Hello,

We run four spare-parts warehouses and want a low, battery-driven robot that drives under a storage rack, lifts it and carries it to a picking station. Our heaviest racks still go by forklift. We would take 500 robots a year.

A rack weighs up to 1,200 kg all told, with its centre 1.2 m above the floor when carried, and is 1,250 to 1,600 mm square. The narrowest leaves 1,130 mm between its legs, and all leave 300 mm underneath. Some have a bearer that lands on the very edge of the robot's top, so allow a quarter of the load there. The top must rise 60 mm within 5 s, and turn a rack by a quarter within 4 s. The robot must also turn on the spot under a rack that keeps its heading, in a 1.5 m circle.

It should travel at 2 m/s laden and 2.5 m/s empty, see obstacles 3 m ahead, and stop laden from 2 m/s within 2 m, even if its power fails. Floors are dry concrete with steps and hollows up to 4 mm. Codes on the floor and under the racks show it the way. Our mezzanines limit its own mass to 350 kg. One charge must last 8 hours; our 48 V docks touch two contacts, 79 and 115 mm above the floor.

The aisles are closed to the public and to pickers, but fitters go in, so ISO 3691-4 applies, with stop functions to PL d.

We do our own repairs and pay for every hour that a robot stands. A wheel drive or the battery must come out with hand tools while the lifting gear stays in place. We aim at 15,000 euros a robot.

We understand that you have your own machining, welding and assembly shop, and suppliers for castings, forgings, pressings, extrusions, plastics, gears, heat treatment and electronics.

The designer's answer:

**The space under a rack sets the outline**

The body is 1,020 mm wide and 275 mm high with the top down. That leaves 55 mm on each side between the legs and 25 mm above. Both ends are arcs about the turning centre, so a length of 1,325 mm sweeps a circle of hardly more. The smallest rack's leg corners stand 565 mm out both ways, 799 mm from the centre, against a swept radius of 663 mm. The 60 mm rise takes the top to 335 mm and the rack's feet 35 mm off the floor.

The robot comes to 326 kg by the sum of its parts, so 1,526 kg moves when laden, or 15.0 kN.

**Six wheels on a floor that isn't flat**

Two drive wheels on the turning axis steer by their speed difference, and four twin-wheel casters carry the ends. On a rigid frame, a hollow can leave a drive wheel hanging. Sprung drive wheels lose too: laden, braking with 2.2 kN at a grip of 0.5 needs about 4.4 kN on them, while the empty robot weighs only 3.2 kN, so the springs would lift it.

The frame therefore stands on three points. A rocker on each side joins a drive wheel to a front caster, and a swing axle joins the rear casters. The rockers pivot 260 mm ahead of the wheels, so each drive wheel takes 240/500, or about 48%, of its rocker's load at any payload. With the rack's centre 1.2 m up, the rear casters stay down to about 2.8 m/s² (1,470 kg × 9.81 × 0.26 m / (1,200 kg × 1.11 m)).

Rubber buffers end the rocking at 1.5 degrees, and steel at 2 degrees up and 2.2 down. At the upper stop 6 mm remains between tyre and arch. The pivots are 25 mm spherical plain bearings, which accept what welding pulls.

**Driving and stopping 1.5 tonnes**

Each wheel has a 1.5 kW servo and a 10:1 in-wheel planetary gearbox, good for 46 Nm rated and 137 Nm peak. Rolling at an assumed 1.5% of weight needs 225 N × 0.09 m / 2 = 10 Nm a wheel. Peak torque gives 2 × 137 / 0.09 / 1,526 = 2.0 m/s². At 3,000 rpm the 180 mm wheels run 2.8 m/s. A wheel sees about 3 kN under hard braking; the gearbox's taper bearings take 7 kN.

The spring brakes hold 10 Nm at each motor, 100 Nm at each wheel: 2.2 kN at the floor, or 1.46 m/s². From 2 m/s that takes 1.37 m, plus 0.2 m for 0.1 s of delay.

**Lifting without leaving the load on a brake**

Four screw jacks would need four drives or a chain between them, and the cost aim speaks against both. One crank does it instead. A 750 W servo with a 320:1 gearbox turns a crank of 30 mm throw; a connecting rod turns the rear cross shaft, and a tie rod makes the front shaft follow. Levers of 80 mm and four links raise the lift plate. Half a turn gives 60 mm, and both ends are dead centres, so a carried rack rests on steel.

With 102 kg of lifted parts the force is 12.8 kN, and the crank needs 12.8 kN × 0.03 m = 384 Nm at mid-stroke; the gearbox gives 550.

Hard braking loads the front links. To their static 6.4 kN it adds 1,200 kg × 2.0 m/s² × 1.03 m / 0.36 m = 6.9 kN, about 13.3 kN in all. Each link's needle bearings see half of that against 20 kN static. The tie rod sees the whole, so it gets dry wrapped bushes, at 13.3 kN / (20 × 20 mm) = 33 MPa, of about 140 that such bushes take in slow motion.

Links can't take side loads. Two ground 25 mm posts do, each in a self-aligning bush. With the deck up, 1.3 kN of braking force acts 79 mm from a post's root: 67 MPa, against a yield of about 305 for C45.

**Turning the rack**

The deck turns on a four-point slewing ring, which carries tilting loads in 33 mm of height. A pinion of 18 teeth drives the ring's 144, behind a 25:1 gearbox. The largest rack has an inertia of 1,200 × (1.6² + 1.6²) / 12 = 512 kgm². With 260 of the rated 400 Nm for acceleration, a quarter turn takes 3.5 s.

The deck is a 3 mm plate on twelve steel ribs. A quarter of the load on its flank bends a rib by 2.94 kN × 206 mm = 607 Nm at the seat. The bare 20 × 20 mm rib would see 455 MPa; with 100 mm of deck plate working with it, about 250 MPa, against a yield of 345 at this thickness. The long ribs toward the ends and corners reach 308 mm past the seat, where the same load would give a 20 mm wide one about 375 MPa, above yield. They are therefore 40 mm wide, milled from 40 × 20 mm flat bar, and with the same 100 mm of deck plate see about 214 MPa. The ribs taper beyond the seat, so that a loaded deck stays off the guard cap below.

The rack camera stands on the frame and looks up through a window in the hub. The deck thus has no wires and needs no slip ring.

**Cut plate inside, few moulds outside**

At 500 a year the cost aim favours laser-cut S355, welded, over a frame casting with its pattern and machining. The base plate is 5 mm, stiffened by two 8 mm webs and box tubes; a plain 12 mm plate would add about 50 kg. Tabs, slots and notches place the plates for welding. Only the faces that need it are machined afterwards: the pads of the lift shafts are milled to one plane, and the slewing ring's lands are faced.

Pins are turned from alloy steel, and those of the links are case-hardened and ground. Bearing blocks are milled from 6061. Brackets are bent sheet.

The covers are moulded ABS with draft along one pull. The two shells are identical, and four skirts come from two moulds. The wide, thin guard cap is vacuum-formed, which needs only a one-sided tool.

**Power, leads and the stop circuit**

Motors, gearboxes, casters, slewing ring, bearings and switchgear are bought. The battery holds 2.0 kWh at 48 V; at an assumed mean of 220 W that is 9 hours when new. A lockable isolator cuts off drives and controls. The dock contacts are live only in the dock.

Two stop buttons and the pressure-sensitive bumpers feed a PL d safety relay, which cuts drive torque, opens both drive contactors and sets all four brakes. Losing power sets the brakes too.

The trunks run in troughs outside the webs, clear of the linkage. Leads to rockers and lift plate hang in free loops.

**Putting it together and getting at it**

The coated frame takes its electrical units and lift motor first, then the linkage, rockers, wheel drives and swing axle. Cameras and harness follow, then lift plate, deck, battery and covers.

The shells' screws are reached through plugged holes in the deck, and once the end panels are off, the shells slide out beneath it. With them, that side's skirts and the wheel off, motor, gearbox and mounting plate leave sideways as one unit. The battery slides out to the left once the rear covers and one bar are off.

**Check against the brief**

- Fit between legs and under racks: met, 1,020 and 275 mm.
- Turning circle: met, 1,325 mm.
- Rise: met, 60 mm; about 4 s, as half a crank turn takes 3.2 s plus ramps.
- Quarter turn: met by calculation, 3.5 s.
- Quarter load at the edge: for a single lift with the load over a rib, met by calculation, about 250 MPa at the middle of the flanks and about 214 MPa at the ends and corners, against a yield of 345. Repeated lifts aren't shown: all ribs' welds at the seat have to be worked out for fatigue and tested, for a number of edge lifts that you must tell us. If the short flank ribs, which are stressed highest, fall short, they must be widened too. The rim between ribs, up to 310 mm apart, is also still to be worked out. Until then, every bearer must rest on the pads.
- Speeds: met, 2.8 m/s by the gearing.
- Stop within 2 m: 1.57 m by calculation; to be tested. It needs a grip of about 0.4 nose first but nearly 0.6 in reverse, so laden robots should travel nose first.
- Obstacles at 3 m: the camera's rated range, nose first only; to be tested.
- 4 mm floor faults: met with one wheel on a fault; the swing axle takes 5 mm across its casters. With several wheels on faults at once its rubber buffers may have to give; to be tested.
- Mass: met at 326 kg by my sum of the parts, under 350; to be weighed.
- 8 hours: 9 by calculation with a new battery, but missed at 7.3 once it has aged to 80% of its capacity. It must grow to at least 2.2 kWh (220 W × 8 h / 0.8); the mean power is to be tested.
- Dock contacts: met, 79 and 115 mm.
- Codes: one camera looks down at the floor, one up at the rack; reading at full speed is to be tested.
- ISO 3691-4 and PL d: missed as long as nothing keeps moving robots away from a fitter; the rest is to be assessed. The bumper can't absorb a stop from full speed, so robots must stand still while a fitter is in their aisle. Before release, interlocked gates must enforce this: one unlocks only after a PL d radio stop has halted every robot that can reach the fitter, and a reset outside it, not the robots' own buttons, starts them again once the aisle is empty. Still to be worked out are the gates and their places, how the receivers and the outside reset act on the safety relay, and the price of it all; the model has none of these.
- Repairs: met by the layout, though a wheel drive costs the removal of both end panels, both shells and that side's skirts.
- 15,000 euros: not costed; suppliers' prices and shop hours must be added up before release. The single lift drive, cut-plate frame and shared moulds serve it.

The three-point stance has a price. With a high rack, about 1.7 m/s² sideways (9.81 × 0.21 m / 1.2 m) brings the swing axle onto its buffers, so laden curves must be slow. The navigation computer must cap them at 1 m/s² sideways, a limit not yet in the model, which at 2 m/s means a radius of at least 4 m (2² / 1); this has to be tested with a high rack.

design.py (build123d, millimetres) builds the pieces and their assembly, and ends with product, the parts list, where each made piece names the folder of its shop programs. Its other words: bodies: what moves as one, the first standing still; joins: how the copies of a body hold; joints: a tree, each at 0 in the pose drawn; stops: copies that meet at the end of a range; loops: pins that close a linkage; couples: gears, screws, belts and cables; rolls: how it runs on the floor; cables: drawn only; order: each copy with the way it comes from, and how far; show: about six seconds of the product at work; along: threaded on before the wire is fixed; bends: pressed aside as the other moves; carries: the load of its use; yearly: how many are made in a year; spec: the ratings, loads, sizes and flows of such a product; drives: what moves each axis; tools: tool points with their payload; unit: two parts of one bought reducer or screw. Part 1 of 5:

FILE: design.py
"""Rack-lifting warehouse robot, 1200 kg. The front is at -y; the origin lies on the floor between the drive wheels."""
import functools
import math

from build123d import *


def sin(angle):
    return math.sin(math.radians(angle))


def cos(angle):
    return math.cos(math.radians(angle))


def tan(angle):
    return math.tan(math.radians(angle))


def polar(radius, angle, centre=(0, 0)):
    return centre[0] + radius * cos(angle), centre[1] + radius * sin(angle)


def circle_of(diameter, count, start=0, centre=(0, 0)):
    return [polar(diameter / 2, start + 360 * k / count, centre) for k in range(count)]


def corners_of(length, width, centre=(0, 0)):
    return [(centre[0] + i * length / 2, centre[1] + j * width / 2) for i in (-1, 1) for j in (-1, 1)]


# ---- Body: both ends are arcs about the turning centre
LENGTH, WIDTH, HEIGHT = 1325, 1020, 275
CHEEK_R, PANEL_R = 655, 651                  # raised cheeks and the sunk field of an end panel
PANEL_WALL, SHELL_WALL, SKIRT_WALL = 3, 4, 2.5
EDGE_BREAK, TAP_BREAK = 0.5, 0.25            # on cut edges and tapped holes that a hand meets
SEAM = 0.3                                   # half of the gap between two covers
COVER_Z, SKIRT_TOP = 44.5, 75
HULL_FOOT = 44
HULL_ROWS = [                                # y, crown, shoulder x and z, flank top x and z, flank foot x
    (95, 248, 475, 229.5, 497, 213, 499),
    (0, 248.5, 480, 230, 497, 213, 499),
    (-95, 248, 475, 229.5, 497, 213, 499),
    (-190, 245.5, 460, 227.5, 497, 213, 499),
    (-285, 242, 436, 224.5, 495, 212, 499),
    (-380, 237, 405, 220, 482, 205, 495),
    (-475, 231, 372, 214.5, 457, 194, 480),
    (-570, 223, 332, 208.5, 420, 179, 452),
    (-665, 214, 288, 201, 372, 160, 412)]
ARCH_CROWN, ARCH_END = 205, (472, 186.5)     # lower edge of the silver brow
BROW_R, BROW_SHIFT, BROW_LEAN = 638.5, 14, 15
SEAM_Y, SEAM_LEAN = -410, 10                 # where panel and shell meet on the flank
OPENING_R, ARCH_R = 431, 98                  # round the guard cap and round a drive wheel
ARCH_LEAN = 3                                # its sides open toward the foot
ARCH_RISE = 7                                # with the rocker on its steel stop, 6 is left over the tyre
STEP_TOP = [(219, 50, 18), (285, 162, 22)]   # x, z, radius of the corners of the bevel round a cheek
STEP_FOOT = [(226, 45.5, 24), (294, 155, 15)]
WELLS = [(-462, -112), (462, -112), (-270, -500), (270, -500)]   # screw wells of a shell
WELL_D, POST_TOP = 16, 206
SLEEVE_D, SLEEVE_HEAD, SLEEVE_HEAD_H = 9, 13, 1                  # takes a shell screw's force
PANEL_SCREW_X, PANEL_SCREW_Z, FLANK_SCREW_Z = 200, 60, 54
SKIRT_SCREWS_Y, CORNER_SCREW_Y = (-130, -290), -421
SKIRT_RIB_Z, SKIRT_RIB, SKIRT_RIB_ROOT = 69, 9, 0.8

# ---- Control pocket, lights and camera funnel
CONTROL_ANGLE = 36
STOP_FLOOR_R, BUTTON_FLOOR_R, MOUTH_R = 632, 648, 658
STOP_FLOOR = [(336, 101), (402, 101), (398, 140.5), (358, 140.5)]          # corners as x, z
STOP_MOUTH = [(333, 99.5), (433, 99.5), (427, 142), (355, 142)]
STOP_CREASE_R, STOP_CREASE = 640, [(335, 100.5), (416, 100.5), (410, 141), (357, 141)]      # the pocket's outer wall breaks here
BUTTON_FLOOR = [(294, 58.5), (433, 58.5), (427, 103), (294, 99)]           # toward the nose it runs out into the cheek
BUTTON_MOUTH = [(292, 57.5), (441, 57.5), (434, 104), (292, 100)]
POCKET_CORNER, POCKET_COVE = 5, 1
STOP_Z, STOP_HOLE = 121, 22.3                # 22 mm control unit, IEC 60947-5-1
BUTTON_Z, BUTTON_PITCH, BUTTON_HOLE = 84, 30.5, 19.2
LENS_Z, LENS_X, LENS_SLANT, LENS_CORNER = 181, 279, 52, 20
LENS_R, LENS_WALL = 652, 2.5
LENS_NECK, LENS_COVE = 1.5, 1                                    # where the shelf meets the wall
LENS_TAIL_ANGLE, LENS_TAIL_R = 74, 570                           # the inner face of its end on the flank
LIGHT_ANGLE, LIGHT_SPAN, LIGHT_SCREW_SPAN = 36, 15, 12
LIGHT_RADII, LIGHT_SCREW_R, BOARD_T = (620, 644), 630, 1.6
LIGHT_Z = LENS_Z + LENS_WALL
FUNNEL_Z, FUNNEL, FUNNEL_CORNER, FUNNEL_BOW = 97, (103, 86), 6, 1
FUNNEL_MOUTH, FUNNEL_THROAT = (95, 78), (26, 57)
FUNNEL_DEPTH, FUNNEL_WALL = 28, 2.5
FUNNEL_EAR_X, FUNNEL_EAR_Y, FUNNEL_EAR_W = 62, -635, 20
FUNNEL_EAR_L, FUNNEL_EAR_TAPER = 20, 5                           # its leg widens toward the bezel
BOSS_D, PILOT_D = 7, 2.3                                         # for ST2.9 screws
ISOLATOR_X, ISOLATOR_HOLE = 92, 62                               # the isolator stands on the frame and looks through the rear panel

# ---- Rim rail and bumper: an outline is (radius, heading reached, straight run) from the nose to the flank
RAIL_R, RAIL_X, RAIL_T, RAIL_END = PANEL_R - PANEL_WALL, 495.5, 5, -100
RAIL_PLAN = [(RAIL_R, 47, 8), (12, 82, None), (250, 90, 0)]
RAIL_Z, RAIL_TOP, TAB_RISE, TAB_W = 20, 44, 8, 16
BUMPER_Z, BUMPER_H, BUMPER_DEPTH = 20, 24, WIDTH / 2 - RAIL_X
BUMPER_ROUND, BUMPER_WALL = 9, (3.5, 4.5)
EDGE_LEAD, EDGE_LEAD_HOLE = (RAIL_X, -230, 36), 8                # where the bumper's lead passes the rail

# ---- Guard cap and deck
CAP_R, CAP_TOP, CAP_FOOT, CAP_WALL, CAP_EDGE, CAP_DRAFT = 425, 248.5, 172, 1.5, 5, 3
CAP_HOLE_R = 297
NOTCHES, NOTCH_START, NOTCH_W, NOTCH_Z = 12, 15, 32, 238.5
NOTCH_R, CAP_SCREW_R = 396, 409
NOTCH_RIM, NOTCH_ROOT = 4.5, 2                                   # the hot sheet bends round them
DECK_Z, DECK_X, DECK_R = 250, 481, 600
DECK_PLAN = [(DECK_R, 47, 4), (50, 72, None), (550, 90, 0)]      # the first arc takes in the whole end of each long rib
DECK_RIM_T, DECK_SKIN_T, PAD_T = 3, 3, 2
RIB_H, RIB_TIP, RIB_T, RIB_ASIDE = 20, 8, 20, 9                  # the short ribs stand aside for the shell screws' key
LONG_RIB_T = 40                                                  # these reach further past the seat
DECK_RIM_H = HEIGHT - DECK_Z - PAD_T / 2                         # the pads stand proud of the rim
FINGER_GUARD = (174, 3, 16)                                      # shuts the room between two ribs over the guard cap
KEY_HOLE = 16                                                    # for a 16 mm hole plug
HUB_APOTHEM, HUB_HOLE = 95, 150                                  # the rack's code is read through it
DECK_WINDOW, WINDOW_T = 170, 4
FACING = 0.5                                                     # milled off each seat of the slewing ring after welding
SEAT_RADII, SEAT_T, FLAG_R = (252, 290), 8, 212
SEAT_CLAMPS = circle_of(480, 6)                                  # ears that hold it down for milling
PAD_SIZE, PAD_CORNER, PAD_PLACES = (250, 200), 30, corners_of(580, 580)

# ---- Wheels and casters
TRACK, WHEEL_D, WHEEL_W, TYRE_EDGE = 950, 180, 50, 3
AXLE_Z = WHEEL_D / 2
RIM_D, RIM_BORE, WHEEL_WEB = 166, 146, (34, 42)
RIM_GROOVE, RIM_GROOVE_D, RIM_GROOVES = 4, 162, (8, 17, 29, 38)  # they key the tread
WHEEL_SPIGOT, WHEEL_BOLTS = 40, circle_of(72, 6)
CASTER_X, TWIN_W, TWIN_GAP, TWIN_EDGE = 178, 28, 6, 10
CASTER_Y, TWIN_D, TRAIL, CASTER_H = 500, 100, 25, 133
CASTER_BOLTS = corners_of(80, 80)

# ---- Frame
BASE_Z, BASE_T = 25, 5
FLOOR = BASE_Z + BASE_T
WEB_X, WEB_T, WEB_TOP, WEB_FRONT = 204, 8, 178, -330
WEB_TAB, WEB_TABS_Y = 30, (-254, -20, 320)                       # they stand in slots of the base plate
TUBE_W, TUBE_H, TUBE_WALL, TUBE_CORNER, TUBE_VENT_X = 60, 80, 4, 8, -50
STOCK_PLAY = 1                                                   # jaws, notches and slots take tube (EN 10219, 1% over) and plate at the top of their tolerance
CROSS_TUBE_Y, REAR_BEAM_Y, REAR_BEAM_L = -120, 388, 470
WEB_REAR = REAR_BEAM_Y - TUBE_W / 2
MOTOR_WINDOW, WEB_WINDOW, WEB_WINDOW_AT = (108, 90, 8), (130, 50, 20), (20, 88)       # length, height, corner
CASTER_PLATE, CASTER_PLATE_T, CASTER_HOLE = (110, 190), 10, 164
MOTOR_BAY_X = WEB_X + WEB_T + 20                                 # from here outward the base plate is open under each wheel motor
CAMERA_HOLE, POST_D, POST_THREAD = 70, 16, 17
POSTS = [*WELLS, *((-x, -y) for x, y in WELLS)]
STAY_T, STAY_GAP, STAY_TOP, STAY_FOOT = 5, 0.5, 170, 50          # stays stand this close behind the covers
STAYS_X, STAY_TAB = (135, 320), (-21, -12)                       # a tab in the base plate locates each
FLANK_STAYS = [(-1, -210), (-1, 112), (1, -210), (1, 255)]       # side, y: none stands in the way of the battery or a pivot pin

# ---- Suspension: the frame stands on three points, so all six wheels keep their share on an uneven floor
# A rocker on each side joins a drive wheel to a front caster; a swing axle joins the rear casters.
# With a 1200 kg rack whose centre is 1.2 m high the rear casters stay down to 2.8 m/s2; the drives give 2.0 and the brakes 1.46.
PIVOT_Y, ROCK, BUMP = -260, 1.5, 2                               # a rocker meets its buffers at ROCK; as its wheel rises on, steel stops it at BUMP
DROOP, ARM_TOE, ARM_TOE_FLANK = 2.2, (115, 155), 20              # as its wheel drops, the arm's toe lands beside the cross tube's end; from the pivot
ARM_X, INNER_ARM_X, ARM_T, ARM_RING, ARM_WAIST, ARM_TAIL, ARM_EYE_R = 394, 260, 20, (72, 100), 32, 115, 33
ROCKER_BEAM_Y, ROCKER_BEAM, ROCKER_BEAM_X, BEAM_LAP, WELD_LAND = -375, 60, 105, 50, 6
ROCKER_BEAM_Z = CASTER_H - ROCKER_BEAM / 2
CASTER_RIB_T, CASTER_RIB_FOOT, CASTER_RIB_TIP = 8, 52, 8
CHEEK_T, CHEEK_GAP, CHEEK_NOSE, CHEEK_WINDOW = 15, 6, 30, (72, 44, 12)
STOP_TOE = (-110, -78)                                           # from the pivot: the outer cheek reaches under the rocker beam
CHEEKS_X = [x - CHEEK_GAP for x in (INNER_ARM_X, ARM_X)]         # the faces that look at the arms
PIVOT_D, PIVOT_THREAD, PIVOT_PITCH, PIVOT_TAIL = 25, 20, 1.5, 29
PIVOT_PLAY, PIVOT_TAIL_PLAY = 0.06, 0.02                         # in the bearing and in the cheek
PIVOT_HEAD, PIVOT_HEAD_H, PIVOT_FLATS, PIVOT_SPACER_D = 44, 10, 36, 32
PIVOT_NIP = 0.5                                                  # the outer pin's nut clamps its bearing; the inner bearing floats
PIVOT_JOURNAL = ARM_T + 2 * CHEEK_GAP - PIVOT_NIP
GE20, GE25, GUIDE_BUSH = (20, 35, 16, 12, 29), (25, 42, 20, 16, 35.5), (25, 47, 31, 22, 42.9)      # ISO 12240: bore, outside, widths of both rings, sphere
RING_TIGHT, RING_SHOULDER = 0.025, 2                             # N7 seats
RETAINER_D, RETAINER_T, RETAINER_BORE = 66, 4, 37                # it holds the locating bearing's outer ring against its shoulder
RETAINER_SPIGOT = (GE25[1] - 0.1, (ARM_T - GE25[3]) / 2)
RETAINER_BOLTS, RETAINER_THREAD = circle_of(54, 4, 45), 10
SWING_AXLE_L, SWING_Z = 2 * CASTER_X + 90, CASTER_H + CASTER_PLATE_T + ROCKER_BEAM / 2
STUB_L, AXLE_CHEEK_T, AXLE_CHEEK_R, AXLE_CHEEK_LAP, AXLE_GAP = 137, 12, 24, 30, 72
AXLE_SLEEVE_D, AXLE_SLEEVE_L, AXLE_BUSH = 32, 68, (23, 21.5, 30, 1.5)      # outside, length, flange, wall
BUSH_TIGHT = 0.04                                                # wrapped bushes are sold over size for an H7 seat
BUFFER_D, BUFFER_TOP_D, BUFFER_H, BUFFER_FLOOR, BUFFERS_Y = 40, 36, 20, 3, (-390, 95)
BUFFERS = [(side * (ARM_X + ARM_T / 2), y) for side in (-1, 1) for y in BUFFERS_Y]
AXLE_BUFFERS = [(side * CASTER_X, REAR_BEAM_Y) for side in (-1, 1)]
ARM_FOOT, TAIL_Z = (FLOOR + BUFFER_H + (abs(y - PIVOT_Y) + BUFFER_TOP_D / 2) * tan(ROCK) for y in BUFFERS_Y)
AXLE_SWING = math.degrees(math.atan2(CASTER_H - FLOOR - TUBE_H - BUFFER_H, CASTER_X + BUFFER_TOP_D / 2))

# ---- Gearmotors
WHEEL_MOTOR = dict(frame=100, length=184, pilot=95, circle=115, screw=8)         # 100 mm servo flange
SMALL_MOTOR = dict(frame=80, length=140, pilot=70, circle=90, screw=6)           # 80 mm servo flange
MOTOR_SHAFT, MOTOR_SHAFT_L, MOTOR_FLANGE_T = 19, 35, 10
GEARBOX_PILOT, GEARBOX_CIRCLE, GEARBOX_HUB = 104, 122, 96
WHEEL_FLANGE_D, WHEEL_FLANGE_T = 138, 14
MOTOR_PLATE_X, MOTOR_PLATE_T, MOTOR_PLATE, MOTOR_PLATE_RISE = ARM_X + ARM_T, 20, (198, 86, 14), 17      # with it a whole drive comes out sideways
MOTOR_PLATE_BOLTS, MOTOR_PLATE_DOWELS = ([polar(sum(ARM_RING) / 2, a) for angle in angles for a in (angle, 180 - angle)] for angles in ((-8, 32), (12,)))
WHEEL_HUB_FACE = (TRACK - WHEEL_W) / 2 + WHEEL_WEB[0] - MOTOR_PLATE_X
COLLAR_D, COLLAR_Z, COLLAR_SLIT, COLLAR_SCREW, COLLAR_KEY_HOLE = 44, (4.5, 15.5), 1.5, 15, 6      # the slit clamp hub of each gearbox
WHEEL_GEARBOX_BOLTS, LIFT_GEARBOX_BOLTS = circle_of(GEARBOX_CIRCLE, 4), circle_of(GEARBOX_CIRCLE, 8, 22.5)
LIFT_GEARBOX_D, LIFT_GEARBOX_L, LIFT_HUB_FACE = 140, 119, 30
SLEW_GEARBOX, SLEW_PILOT, SLEW_DROP, SLEW_INPUT = 90, 80, 95, 75
SLEW_BOLTS = circle_of(100, 4, 45)
WHEEL_RATIO, LIFT_RATIO, SLEW_RATIO = 10, 320, 25

# ---- Lift linkage
STROKE, LEVER = 60, 80
THROW = STROKE / 2
REACH = math.sqrt(LEVER ** 2 - THROW ** 2)                       # of a lever at either end of its swing
SWING = math.degrees(math.asin(THROW / LEVER))
LUG_Y, LUG_Z, SHAFT_Z = 180, 176, 88
SHAFTS_Y = (-LUG_Y - REACH, LUG_Y - REACH)
CRANK_Y, CRANK_Z = 278, 103
MOTOR_WINDOW_AT = (CRANK_Y + 4, CRANK_Z)
CRANK_SPAN = math.hypot(CRANK_Y - SHAFTS_Y[1], CRANK_Z - SHAFT_Z)
ROD_ANGLE = math.degrees(math.asin((CRANK_Z - SHAFT_Z) / CRANK_SPAN) - math.asin(REACH / CRANK_SPAN))     # both dead centres lie on this line
ROD_L, TIE_L, LINK_L = math.sqrt(CRANK_SPAN ** 2 - REACH ** 2), 2 * LUG_Y, LUG_Z - SHAFT_Z + THROW
LIFT_FORK_X, ROD_X, TIE_X = 147, 75, -75
LINK_T, LEVER_T, FORK_GAP, EYE_R, BOSS_R = 20, 10, 22.4, 20, 33  # the gap takes plates at the top of their tolerance
ROD_EYES_R, LUG_HALF, LEVER_DOWEL = (24, 28), 27, 4
FORK_W = FORK_GAP + 2 * LEVER_T
PIN_D, PIN_PLAY, PIN_TIP, PIN_END, PIN_PULLER, NEEDLE_D = 20, 0.02, 2, 8, 12, 26      # HK2020; the pins slide in by hand
TIE_SEAT = 23                                                                    # H7, for a wrapped bush to ISO 3547: the tie rod carries the load of two links
KEEPER, KEEPER_T, KEEPER_SCREW, KEEPER_FLAT, KEEPER_SLOT = (21, 22), 3, 20, 6.5, 4    # a plate in a slot holds each pin, as in DIN 15058
SHAFT_D, SHOULDER_X = 45, 176
BEARING_BORE, BEARING_D, BEARING_W = 35, 72, 17                                  # 6207
NEEDLE_SEAT, BEARING_SEAT = NEEDLE_D - 0.035, BEARING_D + 0.01                   # P7 and H7
BEARING_FLOAT = 0.2                                                              # at each end of a cross shaft
BLOCK_T, BLOCK_L, BLOCK_R, BLOCK_FOOT, BLOCK_LIP = 24, 146, 44, 31, 63
BLOCK_SCREW, BLOCK_DOWEL, DOWEL_D, DOWEL_L = 60, 38, 8, 20
PAD_SCREWS, PAD_DOWELS = ([(0, -y), (0, y)] for y in (BLOCK_SCREW, BLOCK_DOWEL))
BEARING_PAD, BEARING_PAD_T, PAD_STOCK = (28, 150), 14, 1                         # milled to one plane in the welded frame
BLOCK_X, BLOCK_RISE = SHOULDER_X + BLOCK_T / 2, SHAFT_Z - FLOOR - BEARING_PAD_T
PAD_TAB, PAD_TABS_Y, PAD_TAB_END = 30, (-40, 40), WEB_X + WEB_T + WELD_LAND - BLOCK_X      # two tabs pass through the web, and are welded outside it
PAD_FACED = BLOCK_T / 2 + 1                                                      # the cutter comes this far from the block's middle, 3 short of the web
BULKHEAD_X, BULKHEAD_T, BULKHEAD_FRONT, GUSSET = 14, 15, 189, (90, 140)
BULKHEAD_RELIEF = (90, 4)                                                        # no weld lies under the gearbox's flange
CRANK_D, CRANK_T, CRANK_SPIGOT, CRANK_SHOULDER, CRANK_THREAD = 100, 20, 24, 30, 18
CRANK_BOLTS = circle_of(74, 6)[1:]
CRANK_X = BULKHEAD_X + LIFT_HUB_FACE
CRANK_PIN_Z = [ROD_X + side * LINK_T / 2 - CRANK_X for side in (-1, 1)]          # the faces of the rod's bearing
GUIDE_D, GUIDE_PLAY, GUIDE_L, GUIDE_FLANGE, GUIDE_FLANGE_T = 25, 0.04, 115, 60, 10
GUIDE_PILOT_D, GUIDE_PILOT, GUIDE_WASHER = 12, 6, (8.4, 23, 4)                   # DIN 6340
GUIDE_BLOCK, GUIDE_BLOCK_Z = (62, 84, 46), 136                                   # its one bush swivels, so a leaning web does no harm
GUIDE_X = WEB_X - GUIDE_BLOCK[0] / 2
GUIDE_BOLTS, GUIDE_SETTING = circle_of(44, 4, 45), 6                             # each post shifts 3 any way, and finds its place in its bush before its screws are tightened
GUIDE_SCREWS = corners_of(64, 22, (0, GUIDE_BLOCK_Z + 21))                       # y, z
BUSH_SCREWS, BUSH_THREAD = circle_of(57, 2, 45), 11                              # their washers lap the bush's shell, so that the rising post can't draw it out
BUSH_SCREW_L, BUSH_WASHER = 10, (15, 1.2)                                        # ISO 10644, large washer

# ---- Lift plate and slewing drive
PLATE_Z, PLATE_T, PLATE_RADII, SPOKE_W, SPOKE_R = 200, 10, (190, 272), 24, 418
PLATE_TOP = PLATE_Z + PLATE_T
MODULE, RING_TEETH, PINION_TEETH, BACKLASH = 4, 144, 18, 0.2
PINION_ANGLE = 22.5
PINION_AT = polar(MODULE * (RING_TEETH + PINION_TEETH) / 2, PINION_ANGLE)
PINION_TURN = (PINION_ANGLE + 180 - 180 / PINION_TEETH) % (360 / PINION_TEETH)
PINION_Z, PINION_W = 212, 25
SPLINES, PINION_BORE, SPLINE_D, SPLINE_W, SPLINE_PLAY = 6, 21, 25, 5, 0.08        # ISO 14, 6 x 21 x 25; the play of a hub that is hardened after broaching
KEY_W, KEY_SINK = 6, 3.5                                                          # DIN 6885, on the motors' shafts
WASHER_D, WASHER_T = 32, 5
SUNK_HEADS = {size: 2.24 * size for size in (4, 6)}                               # ISO 10642
RING_BORE_R, RACE_R, RING_H, RING_STEP = 232, 258, 28, 5                          # the ring shifts on its screws to set the backlash
RING_Z, RING_LAND = PLATE_TOP - FACING, (230, 260)
INNER_BOLTS, OUTER_BOLTS = circle_of(488, 12), circle_of(544, 12)
CAP_SCREWS = circle_of(2 * CAP_SCREW_R, NOTCHES, NOTCH_START)
HOME_SENSOR_AT, SENSOR_D, SENSOR_L = (0, -FLAG_R), 12, 50

# ---- Brackets: the middle line of the sheet as x, z
BRACKET_T, TRAY_T = 3, 2
CAMERA_FACE_Y, CAMERA_SIZE, CAMERA_SCREW = -621.5, (25, 90, 25), 22.5
CAMERA_BRACKET, CAMERA_BRACKET_W = [(-42, 1.5), (-1.5, 1.5), (-1.5, 105)], 44
CHARGE_BACK_Y, CHARGE_BLOCK, CHARGE_BOLTS, CHARGE_THREAD = 622, (102, 85, 25), corners_of(86, 70), 15
CONTACT, CONTACT_PITCH, CONTACT_SINK, CONTACT_SCREW, CONTACT_WASHER = (70, 20, 10), 36, 8, 18, 1.6
CONTACT_SPACER, TERMINAL_D, TERMINAL_H = 12, 22, 12              # brass carries the current through an insulating bush, well clear of the bracket
LUG_T, LUG_L, LUG_BARREL = 1.5, 28, 9
CHARGE_BRACKET, CHARGE_BRACKET_W = [(-42, 1.5), (-1.5, 1.5), (-1.5, 110)], 102
ISOLATOR_BACK_Y, ISOLATOR_FLANGE, ISOLATOR_COLLAR, ISOLATOR_BOLTS = 586, (68, 68, 6), (46, 14), corners_of(54, 54)
ISOLATOR_BRACKET = [(-42, 1.5), (-1.5, 1.5), (-1.5, 102)]
SENSOR_BRACKET_X, SENSOR_BRACKET, SENSOR_BRACKET_W = 112, [(-42, 1.5), (-1.5, 1.5), (-1.5, 100)], 90
FOOT_HOLES = [(-28, -13), (-28, 13)]
BRIDGE_TOP, BRIDGE_W, BRIDGE_SCREW = 95, 70, 68
BRIDGE = [(-78, 1.5), (-50, 1.5), (-50, BRIDGE_TOP - 1.5), (50, BRIDGE_TOP - 1.5), (50, 1.5), (78, 1.5)]
CODE_CAMERA_SCREW, RING_LIGHT, CODE_LENS, POLARISER_T = 26, (38, 30), (22, 40), 1       # diameter and height of light and lens
SHROUD_MOUTH, SHROUD_H, SHROUD_WALL, SHROUD_FLANGE = RING_LIGHT[0] + 1, 66, 2.5, 96     # from the base plate's hole up round the floor camera's light
SHROUD_SCREWS = circle_of(85, 2, 45)
TROUGH_T, TROUGH_Z, TROUGH_Y = 1.5, 154, (-140, 300)             # on each web's outer face: the harness passes outside the linkage
TROUGH = [(0.75, 9), (0.75, 0.75), (33.25, 0.75), (33.25, 36)]

# ---- Battery: with the lift down it slides out over the left rail, under the guard cap
# Its 9.5 litres hold 14 cells of 148 x 27 x 91 (5.1 litres) in two rows; BMS, fuse and precharge lie over them, in a hood outside the guard cap.
BATTERY, BATTERY_AT, BATTERY_CORNER = (220, 326, 120), (-358, 287), 40
HOOD_H, HOOD_R = 23, 435                                         # its slanted face stands this far from the turning axis
RUNNER, RUNNERS = (180, 20, 15), [(-398, 160), (-398, 300), (-388, 405)]
TRAY_Y, TRAY_L = BATTERY[1] / 2 + 1.5, 180
TRAY = [(-TRAY_Y, 20), (-TRAY_Y, 1), (TRAY_Y, 1), (TRAY_Y, 20)]
BAR_W, BAR_H, BAR_Y, BAR_LAND = 25, 20, (120, 300), (40, -11)    # it locks the battery in, and carries the screws of a skirt and a panel's corner
BATTERY_BAR_Z, BATTERY_FLANGE = FLOOR + RUNNER[2], (17, 160, 3)
RUNNER_SCREW = (-81, 0)
BATTERY_SCREWS = [(x + RUNNER_SCREW[0], y) for x, y in RUNNERS[:2]]

# ---- Electrical units on the base plate: size, screw pattern, places as x, y, turn
UNITS = {
    "Servo drive": ((140, 90, 35), corners_of(128, 70), [(-48, -360, 90), (48, -360, 90), (425, 195, 90), (420, 343, 90)]),
    "Navigation computer": ((180, 110, 50), corners_of(168, 90), [(0, -490, 0)]),
    "Converter": ((110, 70, 30), corners_of(98, 50), [(-345, -455, 0)]),
    "Rescue socket": ((64, 30, 40), [(-26, 0), (26, 0)], [(450, -168, 90)]),
    "Safety relay": ((136, 56, 24), corners_of(124, 40), [(345, -446, 0)]),
    "Contactor": ((72, 44, 58), [(-30, 0), (30, 0)], [(270, 383, -90), (350, 383, 90), (-68, 475, 90)]),
    "Fuse block": ((166, 54, 30), corners_of(154, 40), [(343, 448, 0)]),
    "Charge fuse": ((90, 30, 24), [(-39, 0), (39, 0)], [(-72, 565, 90)]),
    "Braking resistor": ((120, 40, 20), [(-54, 0), (54, 0)], [(30, -176, 180), (30, -218, 0)]),
    "Speaker": ((66, 66, 26), corners_of(54, 54), [(-328, -192, 0)])}
UNIT_FLANGE_T, PLUG_H, RESCUE_INLET_Z = 3, 10, 28
CONTROLLER, CONTROLLER_AT, STANDOFF_H = (90, 130), (98, -8), 10
CONTROLLER_SCREWS = [(x, y) for x in (-40, 40) for y in (-60, 0, 60)]
SOCKET_X, SOCKET_ROWS, SOCKET_H = 37, (-46, -30, -14, 14, 30, 46), 7                # JST XH, the lights' PH; top entry
SOCKETS = {name: (side * SOCKET_X, y) for side, names in ((-1, ("supply", "bus", "left light", "drives", "low sensor", "high sensor")),
                                                          (1, ("button 1", None, None, "right light", "status", "home sensor"))) for name, y in zip(names, SOCKET_ROWS) if name}
LIGHT_SOCKET, LIGHT_MOUTH = (0, 4), (0, 8.5, BOARD_T + 3)                           # JST PH, side entry

# ---- Wire saddles keep the harness off all that moves: places as x, y, turn
SADDLE, SADDLE_WALL, SADDLE_SCREW = (30, 36, 8), 2, 23
SADDLE_POST_D, SADDLE_THREAD, TALL_POST, LOW_POST = 12, 8, 120, 100
SADDLES = {
    "base": [(110, 218, 0)],
    "cross tube": [(x, CROSS_TUBE_Y, turn) for x, turn in ((-20, 180), (70, 0))],
    "rear beam": [(75, REAR_BEAM_Y + 15, -90)],
    "tall post": [*((side * 229, -305, 90 - side * 90) for side in (-1, 1)), *((side * x, y, 90) for side in (-1, 1) for x, y in ((103, -447), (262, -441))),
                  (135, -358, 90), *((x, 450, -90) for x in (-100, 247))],
    "low post": [(side * 295, -170, 90 + side * 90) for side in (-1, 1)]}
SADDLE_SCREWS = {on: [polar(SADDLE_SCREW, turn, (x, y)) for x, y, turn in places] for on, places in SADDLES.items()}


# ======== Shared geometry ========

LOW = (Align.CENTER, Align.CENTER, Align.MIN)
HIGH = (Align.CENTER, Align.CENTER, Align.MAX)


def holes(places, diameter, top=0, depth=None):
    """Holes along z in the piece being built: through, or depth deep from the level top."""
    with Locations(*[(x, y, top) for x, y in places]):
        Cylinder(diameter / 2, depth or 600, align=HIGH if depth else Align.CENTER, mode=Mode.SUBTRACT)


def turned(profile, mode=Mode.ADD):
    """Revolves a profile of (radius, z) about z in the piece being built."""
    with BuildSketch(Plane.XZ) as section:
        with BuildLine():
            Polyline(*profile, close=True)
        make_face()
    revolve(section.sketch, Axis.Z, mode=mode)


def prism(points, plane, reach=800):
    """A polygon drawn on a plane, run through to both sides of it."""
    with BuildPart() as body:
        with BuildSketch(plane):
            with BuildLine():
                Polyline(*points, close=True)
            make_face()
        extrude(amount=reach, both=True)
    return body.part


def plan_runs(plan, half_width, end_y):
    """An outline's right half as (radius, start point, heading, heading reached, straight run); the open runs are worked out."""
    def walk(free):
        point, heading, runs = (0, -plan[0][0]), 0, []
        for radius, reached, straight in plan:
            straight = free if straight is None else straight
            runs.append([radius, point, heading, reached, straight])
            centre = polar(radius, heading + 90, point)
            point, heading = polar(straight, reached, polar(radius, reached - 90, centre)), reached
        return runs, point
    slant = next(reached for _, reached, straight in plan if straight is None)
    runs, end = walk((half_width - walk(0)[1][0]) / cos(slant))
    runs[-1][4] = end_y - end[1]
    return runs


def plan_edges(plan, half_width, end_y, inset=0):
    """That outline from the left flank round the nose to the right one, moved inward by inset."""
    edges = []
    for radius, point, heading, reached, straight in plan_runs(plan, half_width, end_y):
        centre = polar(radius, heading + 90, point)
        arc = [polar(radius - inset, a - 90, centre) for a in (heading, (heading + reached) / 2, reached)]
        edges += [*([Edge.make_three_point_arc(*arc)] if radius else []), Edge.make_line(arc[2], polar(straight, reached, arc[2]))]
    nose = edges[0] @ 1
    return [*(e.mirror(Plane.YZ) for e in edges[:0:-1]), Edge.make_three_point_arc((-nose.X, nose.Y), edges[0] @ 0, nose), *edges[1:]]


def plan_half(plan, half_width, end_y, inset=0):
    """The face inside that outline."""
    x = half_width - inset
    return Face(Wire([*plan_edges(plan, half_width, end_y, inset), Edge.make_line((x, end_y), (-x, end_y))]))


def plan_whole(plan, half_width, inset=0):
    """The face inside the outlines of both ends."""
    front = plan_edges(plan, half_width, 0, inset)
    x, y = half_width - inset, min((front[-1] @ 0).Y, (front[-1] @ 1).Y)
    flanks = [Edge.make_line((side * x, y), (side * x, -y)) for side in (-1, 1)]
    return Face(Wire([*front[1:-1], *flanks, *(e.mirror(Plane.XZ) for e in front[1:-1])]))


def radial(angle, radius, z):
    """The plane that looks outward at an angle to the right of the nose; its y is up."""
    return Plane((radius * sin(angle), -radius * cos(angle), z), x_dir=(cos(angle), sin(angle), 0), z_dir=(sin(angle), -cos(angle), 0))


def rail_tabs():
    """Planes on the rail's outer face where the covers are screwed on: two at the nose, two at the corners, four on the flanks."""
    _, point, heading, reached, _ = plan_runs(RAIL_PLAN, RAIL_X, RAIL_END)[2]
    corner_x = point[0] + (CORNER_SCREW_Y - point[1]) / tan(heading)
    nose = math.degrees(math.asin(PANEL_SCREW_X / PANEL_R))
    return ([radial(side * nose, RAIL_R, PANEL_SCREW_Z) for side in (-1, 1)]
            + [Plane((side * corner_x, CORNER_SCREW_Y, FLANK_SCREW_Z), x_dir=(cos(heading), side * sin(heading), 0), z_dir=(side * sin(heading), -cos(heading), 0)) for side in (-1, 1)]
            + [Plane((side * RAIL_X, y, FLANK_SCREW_Z), x_dir=(0, side, 0), z_dir=(side, 0, 0)) for side in (-1, 1) for y in SKIRT_SCREWS_Y])


RAIL_TABS = rail_tabs()
TAB_GRIPS = [PANEL_WALL] * 2 + [4.2] * 2 + [3] * 4     # from the rail to the seat of each screw's head


# ======== The skin ========

@functools.cache
def hull(inset=0):
    """Crown, shoulder and flanks of the front half, lofted along y."""
    sections = []
    for y, crown, xu, zu, xl, zl, xf in HULL_ROWS:
        slope = math.degrees(math.atan2(zu - zl, xl - xu))
        foot = xf + (xf - xl) * HULL_FOOT / (zl - HULL_FOOT) - inset
        right = [Vector(xu - inset * tan(slope / 2), y, zu - inset), Vector(xl - inset, y, zl - inset * tan(45 - slope / 2)), Vector(foot, y, -inset)]
        rim = [*right, *(Vector(-p.X, p.Y, p.Z) for p in reversed(right))]
        sections.append(Wire([Edge.make_three_point_arc(rim[-1], (0, y, crown - inset), rim[0]), *(Edge.make_line(a, b) for a, b in zip(rim, rim[1:]))]))
    return Solid.make_loft(sections)


def drum(radius, lean=0, level=0, shift=0):
    """An upright drum about the turning centre; it has that radius at the level, and leans inward above it."""
    plane = Plane((0, -shift, -20), x_dir=(0, 1, 0))
    if not lean:
        return Solid.make_cylinder(radius, 300, plane)
    return Solid.make_cone(radius + (level + 20) * tan(lean), radius - (280 - level) * tan(lean), 300, plane)


def step_points(corners):
    """Points along one edge of the bevel, from the nose outward, as x and z."""
    (x0, z0, r0), (x1, z1, r1) = corners
    slant = math.degrees(math.atan2(z1 - z0, x1 - x0))
    low = [polar(r0, slant * k / 4 - 90, (x0 - r0 * tan(slant / 2), z0 + r0)) for k in range(5)]
    high = [polar(r1, 90 + slant * (1 - k / 4), (x1 + r1 * tan(slant / 2), z1 - r1)) for k in range(5)]
    between = lambda a, b, parts: [(a[0] + (b[0] - a[0]) * f, a[1] + (b[1] - a[1]) * f) for f in parts]
    return [*between((0, z0), low[0], (0, 0.3, 0.6, 0.8, 0.9, 0.95, 0.98)), *low, *between(low[-1], high[0], (0.05, 0.15, 0.35, 0.65, 0.85, 0.95)),
            *high, *between(high[-1], (510, z1), (0.02, 0.05, 0.1, 0.2, 0.4, 0.6, 0.8, 1))]


@functools.cache
def panel_face(inset=0):
    """The end's drum with its two raised cheeks."""
    def wrapped(corners, radius):
        half = [Vector(x, -math.sqrt(radius ** 2 - x ** 2), z) for x, z in step_points(corners)]
        return [*(Vector(-p.X, p.Y, p.Z) for p in half[:0:-1]), *half]
    top, foot = wrapped(STEP_TOP, PANEL_R - inset), wrapped(STEP_FOOT, CHEEK_R - inset)
    along = [0]
    for a, b in zip(top, top[1:]):
        along.append(along[-1] + (b - a).length)
    edges = [Edge.make_spline([p + (q - p) * f for p, q in zip(top, foot)], parameters=along) for f in (-0.2, 1.2)]
    under_bevel = Solid.extrude(Face.make_surface_from_curves(*edges), (0, 0, -220))
    return drum(PANEL_R - inset) + (drum(CHEEK_R - inset) & under_bevel)


def pocket(sections, grow=0):
    """A pocket of the control corner, lofted through (corners, radius); with grow, the outside of its wall."""
    with BuildPart() as body:
        for corners, radius in sections:
            plane = radial(CONTROL_ANGLE, radius, 0)
            with BuildSketch(plane.offset(-grow)) as outline:
                with BuildLine():
                    Polyline(*[((x - plane.origin.X) / cos(CONTROL_ANGLE) + grow * way, z + grow * up)
                               for (x, z), way, up in zip(corners, (-1, 0.6, 0.6, -1), (-1, -1, 1, 1))], close=True)
                make_face()
                fillet(outline.vertices(), POCKET_CORNER + grow)
        loft(ruled=True)
        fillet(body.faces().sort_by(Axis((0, 0, 0), plane.z_dir))[0].edges(), grow or POCKET_COVE)
    return body.part


@functools.cache
def panel_body(front, inset=0):
    """All that lies behind the outer face of an end panel, or behind its inner face."""
    stop = [(STOP_FLOOR, STOP_FLOOR_R), (STOP_CREASE, STOP_CREASE_R), (STOP_MOUTH, MOUTH_R)]
    buttons = [(BUTTON_FLOOR, BUTTON_FLOOR_R), (BUTTON_MOUTH, MOUTH_R)]
    with BuildPart() as body:
        add(panel_face(inset) & hull(inset))
        for sections in (stop, buttons) if front else (stop,):
            add(pocket(sections, inset), mode=Mode.SUBTRACT)
            if inset:                                             # the pocket's wall is blended into the panel's back
                fillet(body.edges(Select.NEW), PANEL_WALL / 2)
        if not inset:
            for tab in RAIL_TABS[2:4]:                            # a flat land for the screw's head, open along the pull
                back = math.copysign(1, tab.origin.X)
                add(prism([(-back * 40, -7), (back * 20, -6), (back * 20, 6), (-back * 40, 7)], tab.offset(TAB_GRIPS[2] + 4), 4), mode=Mode.SUBTRACT)
    return body.part


def under_arch(drop):
    """What lies under the brow."""
    x, z = ARCH_END
    reach = 1.15
    end = ARCH_CROWN - (ARCH_CROWN - z) * reach ** 2 - drop
    with BuildPart() as body:
        with BuildSketch(Plane.XZ):
            with BuildLine():
                ThreePointArc((-x * reach, end), (0, ARCH_CROWN - drop), (x * reach, end))
                Polyline((x * reach, end), (x * reach, -40), (-x * reach, -40), (-x * reach, end))
            make_face()
        extrude(amount=800)
    return body.part


def ahead_of_seam(shift):
    """What lies ahead of the slanted seam on the flanks."""
    y = lambda z: SEAM_Y + shift - (z - HULL_FOOT) * tan(SEAM_LEAN)
    return prism([(y(-60), -60), (y(300), 300), (-900, 300), (-900, -60)], Plane.YZ, 700)


def above(z):
    return Solid.make_box(1600, 1800, 400, Plane((-800, -900, z)))


def lens_window(grow):
    """The right light's outline, run through along y."""
    x, z = LENS_X - grow * tan(LENS_SLANT / 2), LENS_Z - grow
    with BuildPart() as body:
        with BuildSketch(Plane.XZ) as outline:
            Polygon((x, z), (560, z), (560, z + 40), (x - 40 / tan(LENS_SLANT), z + 40), align=None)
            fillet(outline.vertices().group_by(Axis.Y)[0].sort_by(Axis.X)[0], LENS_CORNER + grow)
        extrude(amount=850)
    return body.part


def funnel_window(grow):
    """Its upper and lower edges are bowed."""
    x, z = FUNNEL[0] / 2 + grow, FUNNEL[1] / 2 + grow
    with BuildPart() as body:
        with BuildSketch(Plane.XZ.offset(600).shift_origin((0, -600, FUNNEL_Z))) as outline:
            with BuildLine():
                for side in (-1, 1):
                    ThreePointArc((-x, side * (z - FUNNEL_BOW)), (0, side * z), (x, side * (z - FUNNEL_BOW)))
                    Line((side * x, FUNNEL_BOW - z), (side * x, z - FUNNEL_BOW))
            make_face()
            fillet(outline.vertices(), FUNNEL_CORNER + grow)
        extrude(amount=250, dir=(0, -1, 0))
    return body.part


def boss(plane, length, diameter=BOSS_D):
    """A drafted boss whose end lies on the plane and whose root lies along its z."""
    return Solid.make_cone(diameter / 2, diameter / 2 + length * tan(1), length, plane)


def pilot(plane, depth):
    return Solid.make_cylinder(PILOT_D / 2, depth + 1, plane.offset(-1))


def screw_hole(tab):
    return Solid.make_cylinder(5.5 / 2, 12, tab.offset(-2))


def panel_outline(front):
    """The region that an end panel covers."""
    region = (under_arch(SEAM) & ahead_of_seam(-SEAM) & above(COVER_Z)) - funnel_window(SEAM)
    notch = lens_window(SEAM)
    isolator = Solid.make_cylinder(ISOLATOR_HOLE / 2, 250, Plane((-ISOLATOR_X, -600, FUNNEL_Z), z_dir=(0, -1, 0)))
    return region - notch - notch.mirror(Plane.YZ) if front else region - isolator


FUNNEL_BOSSES = [Plane((side * FUNNEL_EAR_X, FUNNEL_EAR_Y, FUNNEL_Z), z_dir=(0, -1, 0)) for side in (-1, 1)]


@functools.cache
def panel_room(front):
    """The hollow of an end panel, less its pads and bosses."""
    with BuildPart() as room:
        add(panel_body(front, PANEL_WALL))
        for tab in RAIL_TABS[2:4]:                                # pads that bear on the rail
            back = math.copysign(1, tab.origin.X)
            add(prism([(-back * 30, -7), (back * 20, -6), (back * 20, 6), (-back * 30, 7)], tab.offset(6), 6) & ahead_of_seam(0), mode=Mode.SUBTRACT)
        if front:
            for plane in FUNNEL_BOSSES:
                add(boss(plane, 12) - pilot(plane, 9), mode=Mode.SUBTRACT)
    return room.part


def control_holes(front):
    """Plane and diameter of each hole in the control corner."""
    buttons = [(radial(CONTROL_ANGLE, BUTTON_FLOOR_R, BUTTON_Z) * Pos(k * BUTTON_PITCH, 0), BUTTON_HOLE) for k in (-1, 0, 1)]
    return [(radial(CONTROL_ANGLE, STOP_FLOOR_R, STOP_Z), STOP_HOLE), *((Plane(place), d) for place, d in buttons if front)]


def end_panel(front):
    with BuildPart() as panel:
        add(panel_body(front))
        add(panel_outline(front), mode=Mode.INTERSECT)
        add(panel_room(front), mode=Mode.SUBTRACT)
        for plane, diameter in control_holes(front):
            with Locations(plane.offset(-PANEL_WALL - 1)):
                Cylinder(diameter / 2, PANEL_WALL + 2, align=LOW, mode=Mode.SUBTRACT)
        add([screw_hole(tab) for tab in RAIL_TABS[:4]], mode=Mode.SUBTRACT)
    return panel.part


def make_front_panel():
    return end_panel(True)


def make_rear_panel():
    return end_panel(False)                                       # its pocket holds the second stop button, its window the charge contacts


LIGHT_SCREWS = [polar(LIGHT_SCREW_R, side * (LIGHT_ANGLE + k * LIGHT_SCREW_SPAN / 2) - 90) for side in (1, -1) for k in (-1, 1)]


@functools.cache
def shell_body(inset=0):
    """All that lies under the outer face of a shell, or under its inner face."""
    with BuildPart() as body:
        add(hull(inset) & drum(BROW_R - inset, BROW_LEAN, ARCH_CROWN, BROW_SHIFT))
        if inset:                                                 # the creases of shoulder and brow are round inside
            fillet([edge for edge in body.edges() if (edge @ 0.5).Z > LENS_Z and (edge @ 0.5).Y < 0], SHELL_WALL / 2)
        for x, y in WELLS:
            floor = POST_TOP + SHELL_WALL - inset
            add(Solid.make_cone(WELL_D / 2 + inset * 0.75, WELL_D / 2 + inset * 0.75 + 40 * tan(2), 40, Plane((x, y, floor))), mode=Mode.SUBTRACT)
            if inset:
                fillet(body.edges(Select.NEW), SHELL_WALL / 4)
    return body.part


def wheel_arches():
    """Both arches, run through along x."""
    z = AXLE_Z + ARCH_RISE
    y, top = polar(ARCH_R, ARCH_LEAN, (0, z))
    foot = y + top * tan(ARCH_LEAN)
    with BuildPart() as arches:
        with BuildSketch(Plane.YZ):
            with BuildLine():
                ThreePointArc((-y, top), (0, z + ARCH_R), (y, top))
                Polyline((y, top), (foot, 0), (-foot, 0), (-y, top))
            make_face()
        extrude(amount=600, both=True)
    return arches.part


def shell_outline():
    """The region that a shell covers."""
    with BuildPart() as region:
        add(prism([(-SEAM - 1.5, SKIRT_TOP + SEAM), (-SEAM, 180), (-SEAM, 290), (-750, 290), (-750, SKIRT_TOP + SEAM)], Plane.YZ, 530))
        add(under_arch(-SEAM) & ahead_of_seam(SEAM), mode=Mode.SUBTRACT)
        add(wheel_arches(), mode=Mode.SUBTRACT)
        add(drum(OPENING_R, 2, 233), mode=Mode.SUBTRACT)
        holes(WELLS, SLEEVE_D + 0.2)
    return region.part


def shell_bosses():
    """Four bosses for lights or antennas."""
    planes = [Plane((x, y, LIGHT_Z + BOARD_T)) for x, y in LIGHT_SCREWS]
    return [(boss(plane, 30, BOSS_D - 1) & hull(SHELL_WALL / 2)) - pilot(plane, 13) for plane in planes]


def make_shell():
    with BuildPart() as shell:
        add(shell_body())
        add(shell_outline(), mode=Mode.INTERSECT)
        add(shell_body(SHELL_WALL), mode=Mode.SUBTRACT)
        add(shell_bosses())
    return shell.part

def skirt_outline():
    """Its end follows the wheel too closely for a finger."""
    return prism([(10 - ARCH_R, COVER_Z), (-ARCH_R, SKIRT_TOP - SEAM), (-500, SKIRT_TOP - SEAM), (-500, COVER_Z)], Plane.YZ.offset(500), 60) - ahead_of_seam(SEAM)


@functools.cache
def skirt_room():
    """What lies behind a skirt, less its rib and the pads that bear on the rail."""
    pads = [Solid.make_cone(7, 7.5, 2.5, tab) for tab in RAIL_TABS[6:]]
    rib = prism([(x, SKIRT_RIB_Z + side * half) for side in (-1, 1) for x, half in ((500, 0.85), (460, 0.25))[::side]], Plane.XZ) - hull(SKIRT_WALL + SKIRT_RIB)
    with BuildPart() as room:
        add(hull(SKIRT_WALL) - pads)
        add(rib & skirt_outline(), mode=Mode.SUBTRACT)
        fillet(room.edges(Select.NEW).sort_by(SortBy.LENGTH)[-2:], SKIRT_RIB_ROOT)
    return room.part


def skirt_screw_seats():
    return [screw_hole(tab) + Solid.make_cylinder(11 / 2, 5, tab.offset(TAB_GRIPS[6])) for tab in RAIL_TABS[6:]]


def make_right_skirt():
    with BuildPart() as skirt:
        add(hull())
        add(skirt_outline(), mode=Mode.INTERSECT)
        add(skirt_room(), mode=Mode.SUBTRACT)
        add(skirt_screw_seats(), mode=Mode.SUBTRACT)
    return skirt.part


def make_left_skirt():
    with BuildPart() as skirt:
        add(mirror(make_right_skirt(), Plane.YZ, mode=Mode.PRIVATE))
    return skirt.part


def sector(radii, middle, span):
    """A part of a ring about the turning centre; middle is its angle to the right of the nose."""
    arcs = [[polar(r, middle - 90 + k * span / 2) for k in (-1, 0, 1)] for r in radii]
    return Face(Wire([*(Edge.make_three_point_arc(*a) for a in arcs), *(Edge.make_line(arcs[0][k], arcs[1][k]) for k in (0, 2))]))


def lens_room():
    """What lies behind a lens; its wall has draft on both faces."""
    return drum(LENS_R - LENS_WALL - 0.5, -1, LENS_Z).split(Plane(radial(LENS_TAIL_ANGLE, LENS_TAIL_R, LENS_Z).location * Rot(1, 0, 0)), Keep.BOTTOM)


def lens_outline():
    return lens_window(0) & under_arch(0) & ahead_of_seam(-SEAM)


def lens_foot():
    """The shelf that carries the light board; it thins toward the wall, so that the lens doesn't sink there."""
    (inner, outer), start = LIGHT_RADII, LIGHT_ANGLE - LIGHT_SPAN / 2 - 90
    with BuildPart() as foot:
        with BuildSketch(Plane((0, 0, LENS_Z), x_dir=polar(1, start), z_dir=polar(1, start - 90))):
            Polygon((inner, 0), (LENS_R - 1, 0), (LENS_R - 1, LENS_NECK), (outer + 3, LENS_NECK), (outer, LENS_WALL), (inner, LENS_WALL), align=None)
        revolve(axis=Axis.Z, revolution_arc=LIGHT_SPAN)
        holes(LIGHT_SCREWS[:2], 3.2)
    return foot.part


def make_right_lens():
    with BuildPart() as lens:
        add(hull(-0.3) & drum(LENS_R, 2, LENS_Z))
        add(lens_outline(), mode=Mode.INTERSECT)
        add(lens_room(), mode=Mode.SUBTRACT)
        add(lens_foot())
        fillet(lens.edges().filter_by_position(Axis.Z, LENS_Z + 1, LENS_Z + LENS_NECK + 0.1).sort_by(SortBy.LENGTH)[-1], LENS_COVE)
    return lens.part


def make_left_lens():
    with BuildPart() as lens:
        add(mirror(make_right_lens(), Plane.YZ, mode=Mode.PRIVATE))
    return lens.part


def funnel_hollow(grow=0):
    """The funnel's mouth; with grow, the outside of its wall."""
    with BuildPart() as body:
        for along, corner in ((-0.1, 1.5), (1 + (0 if grow else 0.02), 3)):
            size = [m + (t - m) * along + 2 * grow * k for m, t, k in zip(FUNNEL_MOUTH, FUNNEL_THROAT, (1.5, 1.05))]
            with BuildSketch(Plane.XZ.offset(PANEL_R - FUNNEL_DEPTH * along)):
                with Locations((0, FUNNEL_Z)):
                    RectangleRounded(*size, corner + grow)
        loft(ruled=True)
    return body.part


FUNNEL_EAR_TIP = FUNNEL[0] / 2 + 0.2 - FUNNEL_WALL + FUNNEL_EAR_L


def ear_width(y):
    return FUNNEL_EAR_W + 2 * (FUNNEL_EAR_Y - y) * tan(FUNNEL_EAR_TAPER)


def funnel_ears():
    """Two stepped tabs that reach the panel's bosses."""
    x, y, root = FUNNEL[0] / 2, FUNNEL_EAR_Y, 3 - PANEL_R
    with BuildPart() as ears:
        for side in (-1, 1):
            with BuildSketch(Plane.XZ.offset(-root)):
                with Locations((side * (x - FUNNEL_WALL / 2), FUNNEL_Z)):
                    Rectangle(FUNNEL_WALL, ear_width(root))
            with BuildSketch(Plane.XZ.offset(-y)):
                with Locations((side * (x + 0.2 - FUNNEL_WALL / 2), FUNNEL_Z)):
                    Rectangle(FUNNEL_WALL, FUNNEL_EAR_W)
            loft(ruled=True)
            with BuildSketch(Plane.XZ.offset(-y)):
                with Locations((side * (FUNNEL_EAR_TIP - FUNNEL_EAR_L / 2), FUNNEL_Z)):
                    Rectangle(FUNNEL_EAR_L, FUNNEL_EAR_W)
                with Locations((side * FUNNEL_EAR_X, FUNNEL_Z)):
                    Circle(3.2 / 2, mode=Mode.SUBTRACT)
            extrude(amount=-FUNNEL_WALL)
    return ears.part


def make_camera_funnel():
    with BuildPart() as funnel:
        add((drum(PANEL_R) - drum(PANEL_R - FUNNEL_WALL)) + (funnel_hollow(FUNNEL_WALL) & drum(PANEL_R - 1)))
        add(funnel_window(0), mode=Mode.INTERSECT)
        add(funnel_ears())
        add(funnel_hollow(), mode=Mode.SUBTRACT)
    return funnel.part


def cap_body(inset=0):
    """All that lies under the outer face of the guard cap, or under its inner face."""
    top, radius, foot = CAP_TOP - inset, CAP_R - inset, CAP_FOOT - 30
    with BuildPart() as body:
        with BuildSketch(Plane.XZ) as section:
            Polygon((0, foot), (radius + (NOTCH_Z - foot) * tan(CAP_DRAFT), foot), (radius - (top - NOTCH_Z) * tan(CAP_DRAFT), top), (0, top), align=None)
            fillet(section.vertices().group_by(Axis.Y)[-1].sort_by(Axis.X)[-1], CAP_EDGE - inset)
        revolve(axis=Axis.Z)
        add([Rot(0, 0, angle) * cap_notch(inset) for angle in range(NOTCH_START, 360, 360 // NOTCHES)], mode=Mode.SUBTRACT)
        fillet(body.edges(Select.NEW), NOTCH_RIM - inset)
    return body.part


@functools.cache
def cap_notch(inset):
    """The hollow that takes one screw's head."""
    with BuildPart() as notch:
        with BuildSketch(Plane.XY.offset(NOTCH_Z - inset)):
            with Locations((NOTCH_R + 30, 0)):
                RectangleRounded(60 + 2 * inset, NOTCH_W - 3 + 2 * inset, 8 + inset)
        extrude(amount=20, taper=-CAP_DRAFT)
        fillet(notch.faces().sort_by(Axis.Z)[0].edges(), NOTCH_ROOT + inset)
    return notch.part


def make_guard_cap():
    with BuildPart() as cap:
        add(cap_body())
        add(cap_body(CAP_WALL), mode=Mode.SUBTRACT)
        split(bisect_by=Plane.XY.offset(CAP_FOOT))
        holes([(0, 0)], 2 * CAP_HOLE_R)
        holes(CAP_SCREWS, 5.5)
    return cap.part


def make_bumper():
    """One end's safety edge: a hollow D that follows the rail, and is mitred at the rail's two tight corners."""
    mitred = [(RAIL_R, RAIL_PLAN[0][1], RAIL_PLAN[0][2] + RAIL_PLAN[1][0] * tan((RAIL_PLAN[1][1] - RAIL_PLAN[0][1]) / 2)), (0, *RAIL_PLAN[1][1:]), RAIL_PLAN[2]]
    with BuildPart() as bumper:
        with BuildSketch(Plane((RAIL_X, RAIL_END, BUMPER_Z + BUMPER_H / 2), x_dir=(1, 0, 0), z_dir=(0, -1, 0))) as section:
            Rectangle(BUMPER_DEPTH, BUMPER_H, align=(Align.MIN, Align.CENTER))
            fillet(section.vertices().group_by(Axis.X)[-1], BUMPER_ROUND)
            with Locations((BUMPER_DEPTH / 2, 0)):
                SlotOverall(BUMPER_H - 2 * BUMPER_WALL[1], BUMPER_DEPTH - 2 * BUMPER_WALL[0], rotation=90, mode=Mode.SUBTRACT)
        sweep(path=Wire(plan_edges(mitred, RAIL_X, RAIL_END)), transition=Transition.RIGHT)
    return bumper.part


# ======== Frame and rocker ========

def on_base(x, y, turn=0):
    return Pos(x, y, FLOOR) * Rot(0, 0, turn)


def spots(place, points):
    """Points of a piece's own plane, as x and y of the product."""
    return [tuple((place * Pos(*p)).position)[:2] for p in points]


CAMERA_BRACKET_AT = on_base(0, CAMERA_FACE_Y + CAMERA_SIZE[2], -90)
CHARGE_BRACKET_AT = on_base(0, CHARGE_BACK_Y, 90)
ISOLATOR_BRACKET_AT = on_base(ISOLATOR_X, ISOLATOR_BACK_Y - BRACKET_T, -90)
SENSOR_BRACKET_AT = on_base(SENSOR_BRACKET_X, CRANK_Y, 180)
PADS = [on_base(side * BLOCK_X, y, 90 - side * 90) for y in SHAFTS_Y for side in (-1, 1)]
BRIDGE_AT, BRIDGE_FEET = on_base(0, 0, 90), corners_of(2 * BRIDGE_SCREW, 44)
UNIT_SCREWS = [p for _, pattern, places in UNITS.values() for place in places for p in spots(on_base(*place), pattern)]
BRACKET_SCREWS = [*(p for place in (CAMERA_BRACKET_AT, CHARGE_BRACKET_AT, SENSOR_BRACKET_AT, ISOLATOR_BRACKET_AT) for p in spots(place, FOOT_HOLES)), *spots(BRIDGE_AT, BRIDGE_FEET)]
BASE_TAPS = {3: spots(on_base(*CONTROLLER_AT), CONTROLLER_SCREWS), 4: [*UNIT_SCREWS, *SHROUD_SCREWS, *SADDLE_SCREWS["base"]], 5: [*BRACKET_SCREWS, *BUFFERS]}


def base_outline():
    """The base plate with the openings whose lower edges are chamfered."""
    speaker = UNITS["Speaker"][2][0][:2]
    with BuildSketch() as outline:
        add(plan_whole(RAIL_PLAN, RAIL_X, RAIL_T))
        with Locations((-ARM_X - 50, 0), (ARM_X + 50, 0)):                        # gearboxes and motor plates
            RectangleRounded(112, 2 * ARM_RING[0], 10, mode=Mode.SUBTRACT)
        with Locations(*[(side * (MOTOR_BAY_X + WHEEL_MOTOR["length"] / 2), 0) for side in (-1, 1)]):      # the motors dip into these as the wheels drop
            RectangleRounded(WHEEL_MOTOR["length"], WHEEL_MOTOR["frame"], 10, mode=Mode.SUBTRACT)
        with Locations((-TRACK / 2 - 20, 0), (TRACK / 2 + 20, 0)):                # wheels
            RectangleRounded(100, -2 * RAIL_END, 10, mode=Mode.SUBTRACT)
        with Locations(*corners_of(2 * CASTER_X, 2 * CASTER_Y)):
            Circle(CASTER_HOLE / 2, mode=Mode.SUBTRACT)
        Circle(CAMERA_HOLE / 2, mode=Mode.SUBTRACT)
        with Locations(speaker, *circle_of(30, 6, 0, speaker)):
            Circle(4, mode=Mode.SUBTRACT)
        with Locations(*[p for pad in PADS for p in spots(pad, PAD_SCREWS + PAD_DOWELS)]):      # run-out for tap and reamer, and a way to drive the dowels out
            Circle(7, mode=Mode.SUBTRACT)
        with Locations(*[(side * (WEB_X + WEB_T / 2), y) for side in (-1, 1) for y in WEB_TABS_Y]):
            Rectangle(WEB_T + STOCK_PLAY, WEB_TAB + STOCK_PLAY, mode=Mode.SUBTRACT)
    return outline.sketch


def make_base_plate():
    with BuildPart() as plate:
        extrude(base_outline(), BASE_T, dir=(0, 0, 1))
        chamfer(plate.faces().sort_by(Axis.Z)[0].edges(), EDGE_BREAK)
        with BuildSketch():                                                       # filled by the feet of posts and stays
            with Locations(*SADDLE_SCREWS["tall post"], *SADDLE_SCREWS["low post"]):
                Circle(SADDLE_POST_D / 2 + 0.1)
            for place in PLACES["Panel stay"] + PLACES["Flank stay"]:
                middle = place * Pos(sum(STAY_TAB) / 2, 0, STAY_T / 2)
                with Locations(Plane((middle.position.X, middle.position.Y, 0), x_dir=middle.x_axis.direction, z_dir=(0, 0, 1))):
                    Rectangle(STAY_TAB[1] - STAY_TAB[0] + 0.2, STAY_T + 0.2)
        extrude(amount=BASE_T, mode=Mode.SUBTRACT)
        for size, places in BASE_TAPS.items():
            with Locations(*[Plane((x, y, 0), z_dir=(0, 0, -1)) for x, y in places]):
                CounterSinkHole(size / 2, size / 2 + TAP_BREAK, counter_sink_angle=90)
        with Locations(*[Plane((x, y, 0), z_dir=(0, 0, -1)) for x, y in POSTS]):
            CounterSinkHole(6.6 / 2, SUNK_HEADS[6] / 2, counter_sink_angle=90)
    return plate.part


def band(plan, half_width, end_y, thickness):
    """The section of a strip that is rolled to an outline."""
    return plan_half(plan, half_width, end_y) - plan_half(plan, half_width, end_y, thickness)


REAR_RAIL_TABS, BAR_TABS = RAIL_TABS[:3] + RAIL_TABS[4:6], RAIL_TABS[3:4] + RAIL_TABS[6:]      # at the rear left the battery bar stands for three tabs
EDGE_LEADS = {1: EDGE_LEAD, -1: (-EDGE_LEAD[0], *EDGE_LEAD[1:])}    # both come in on the right flank
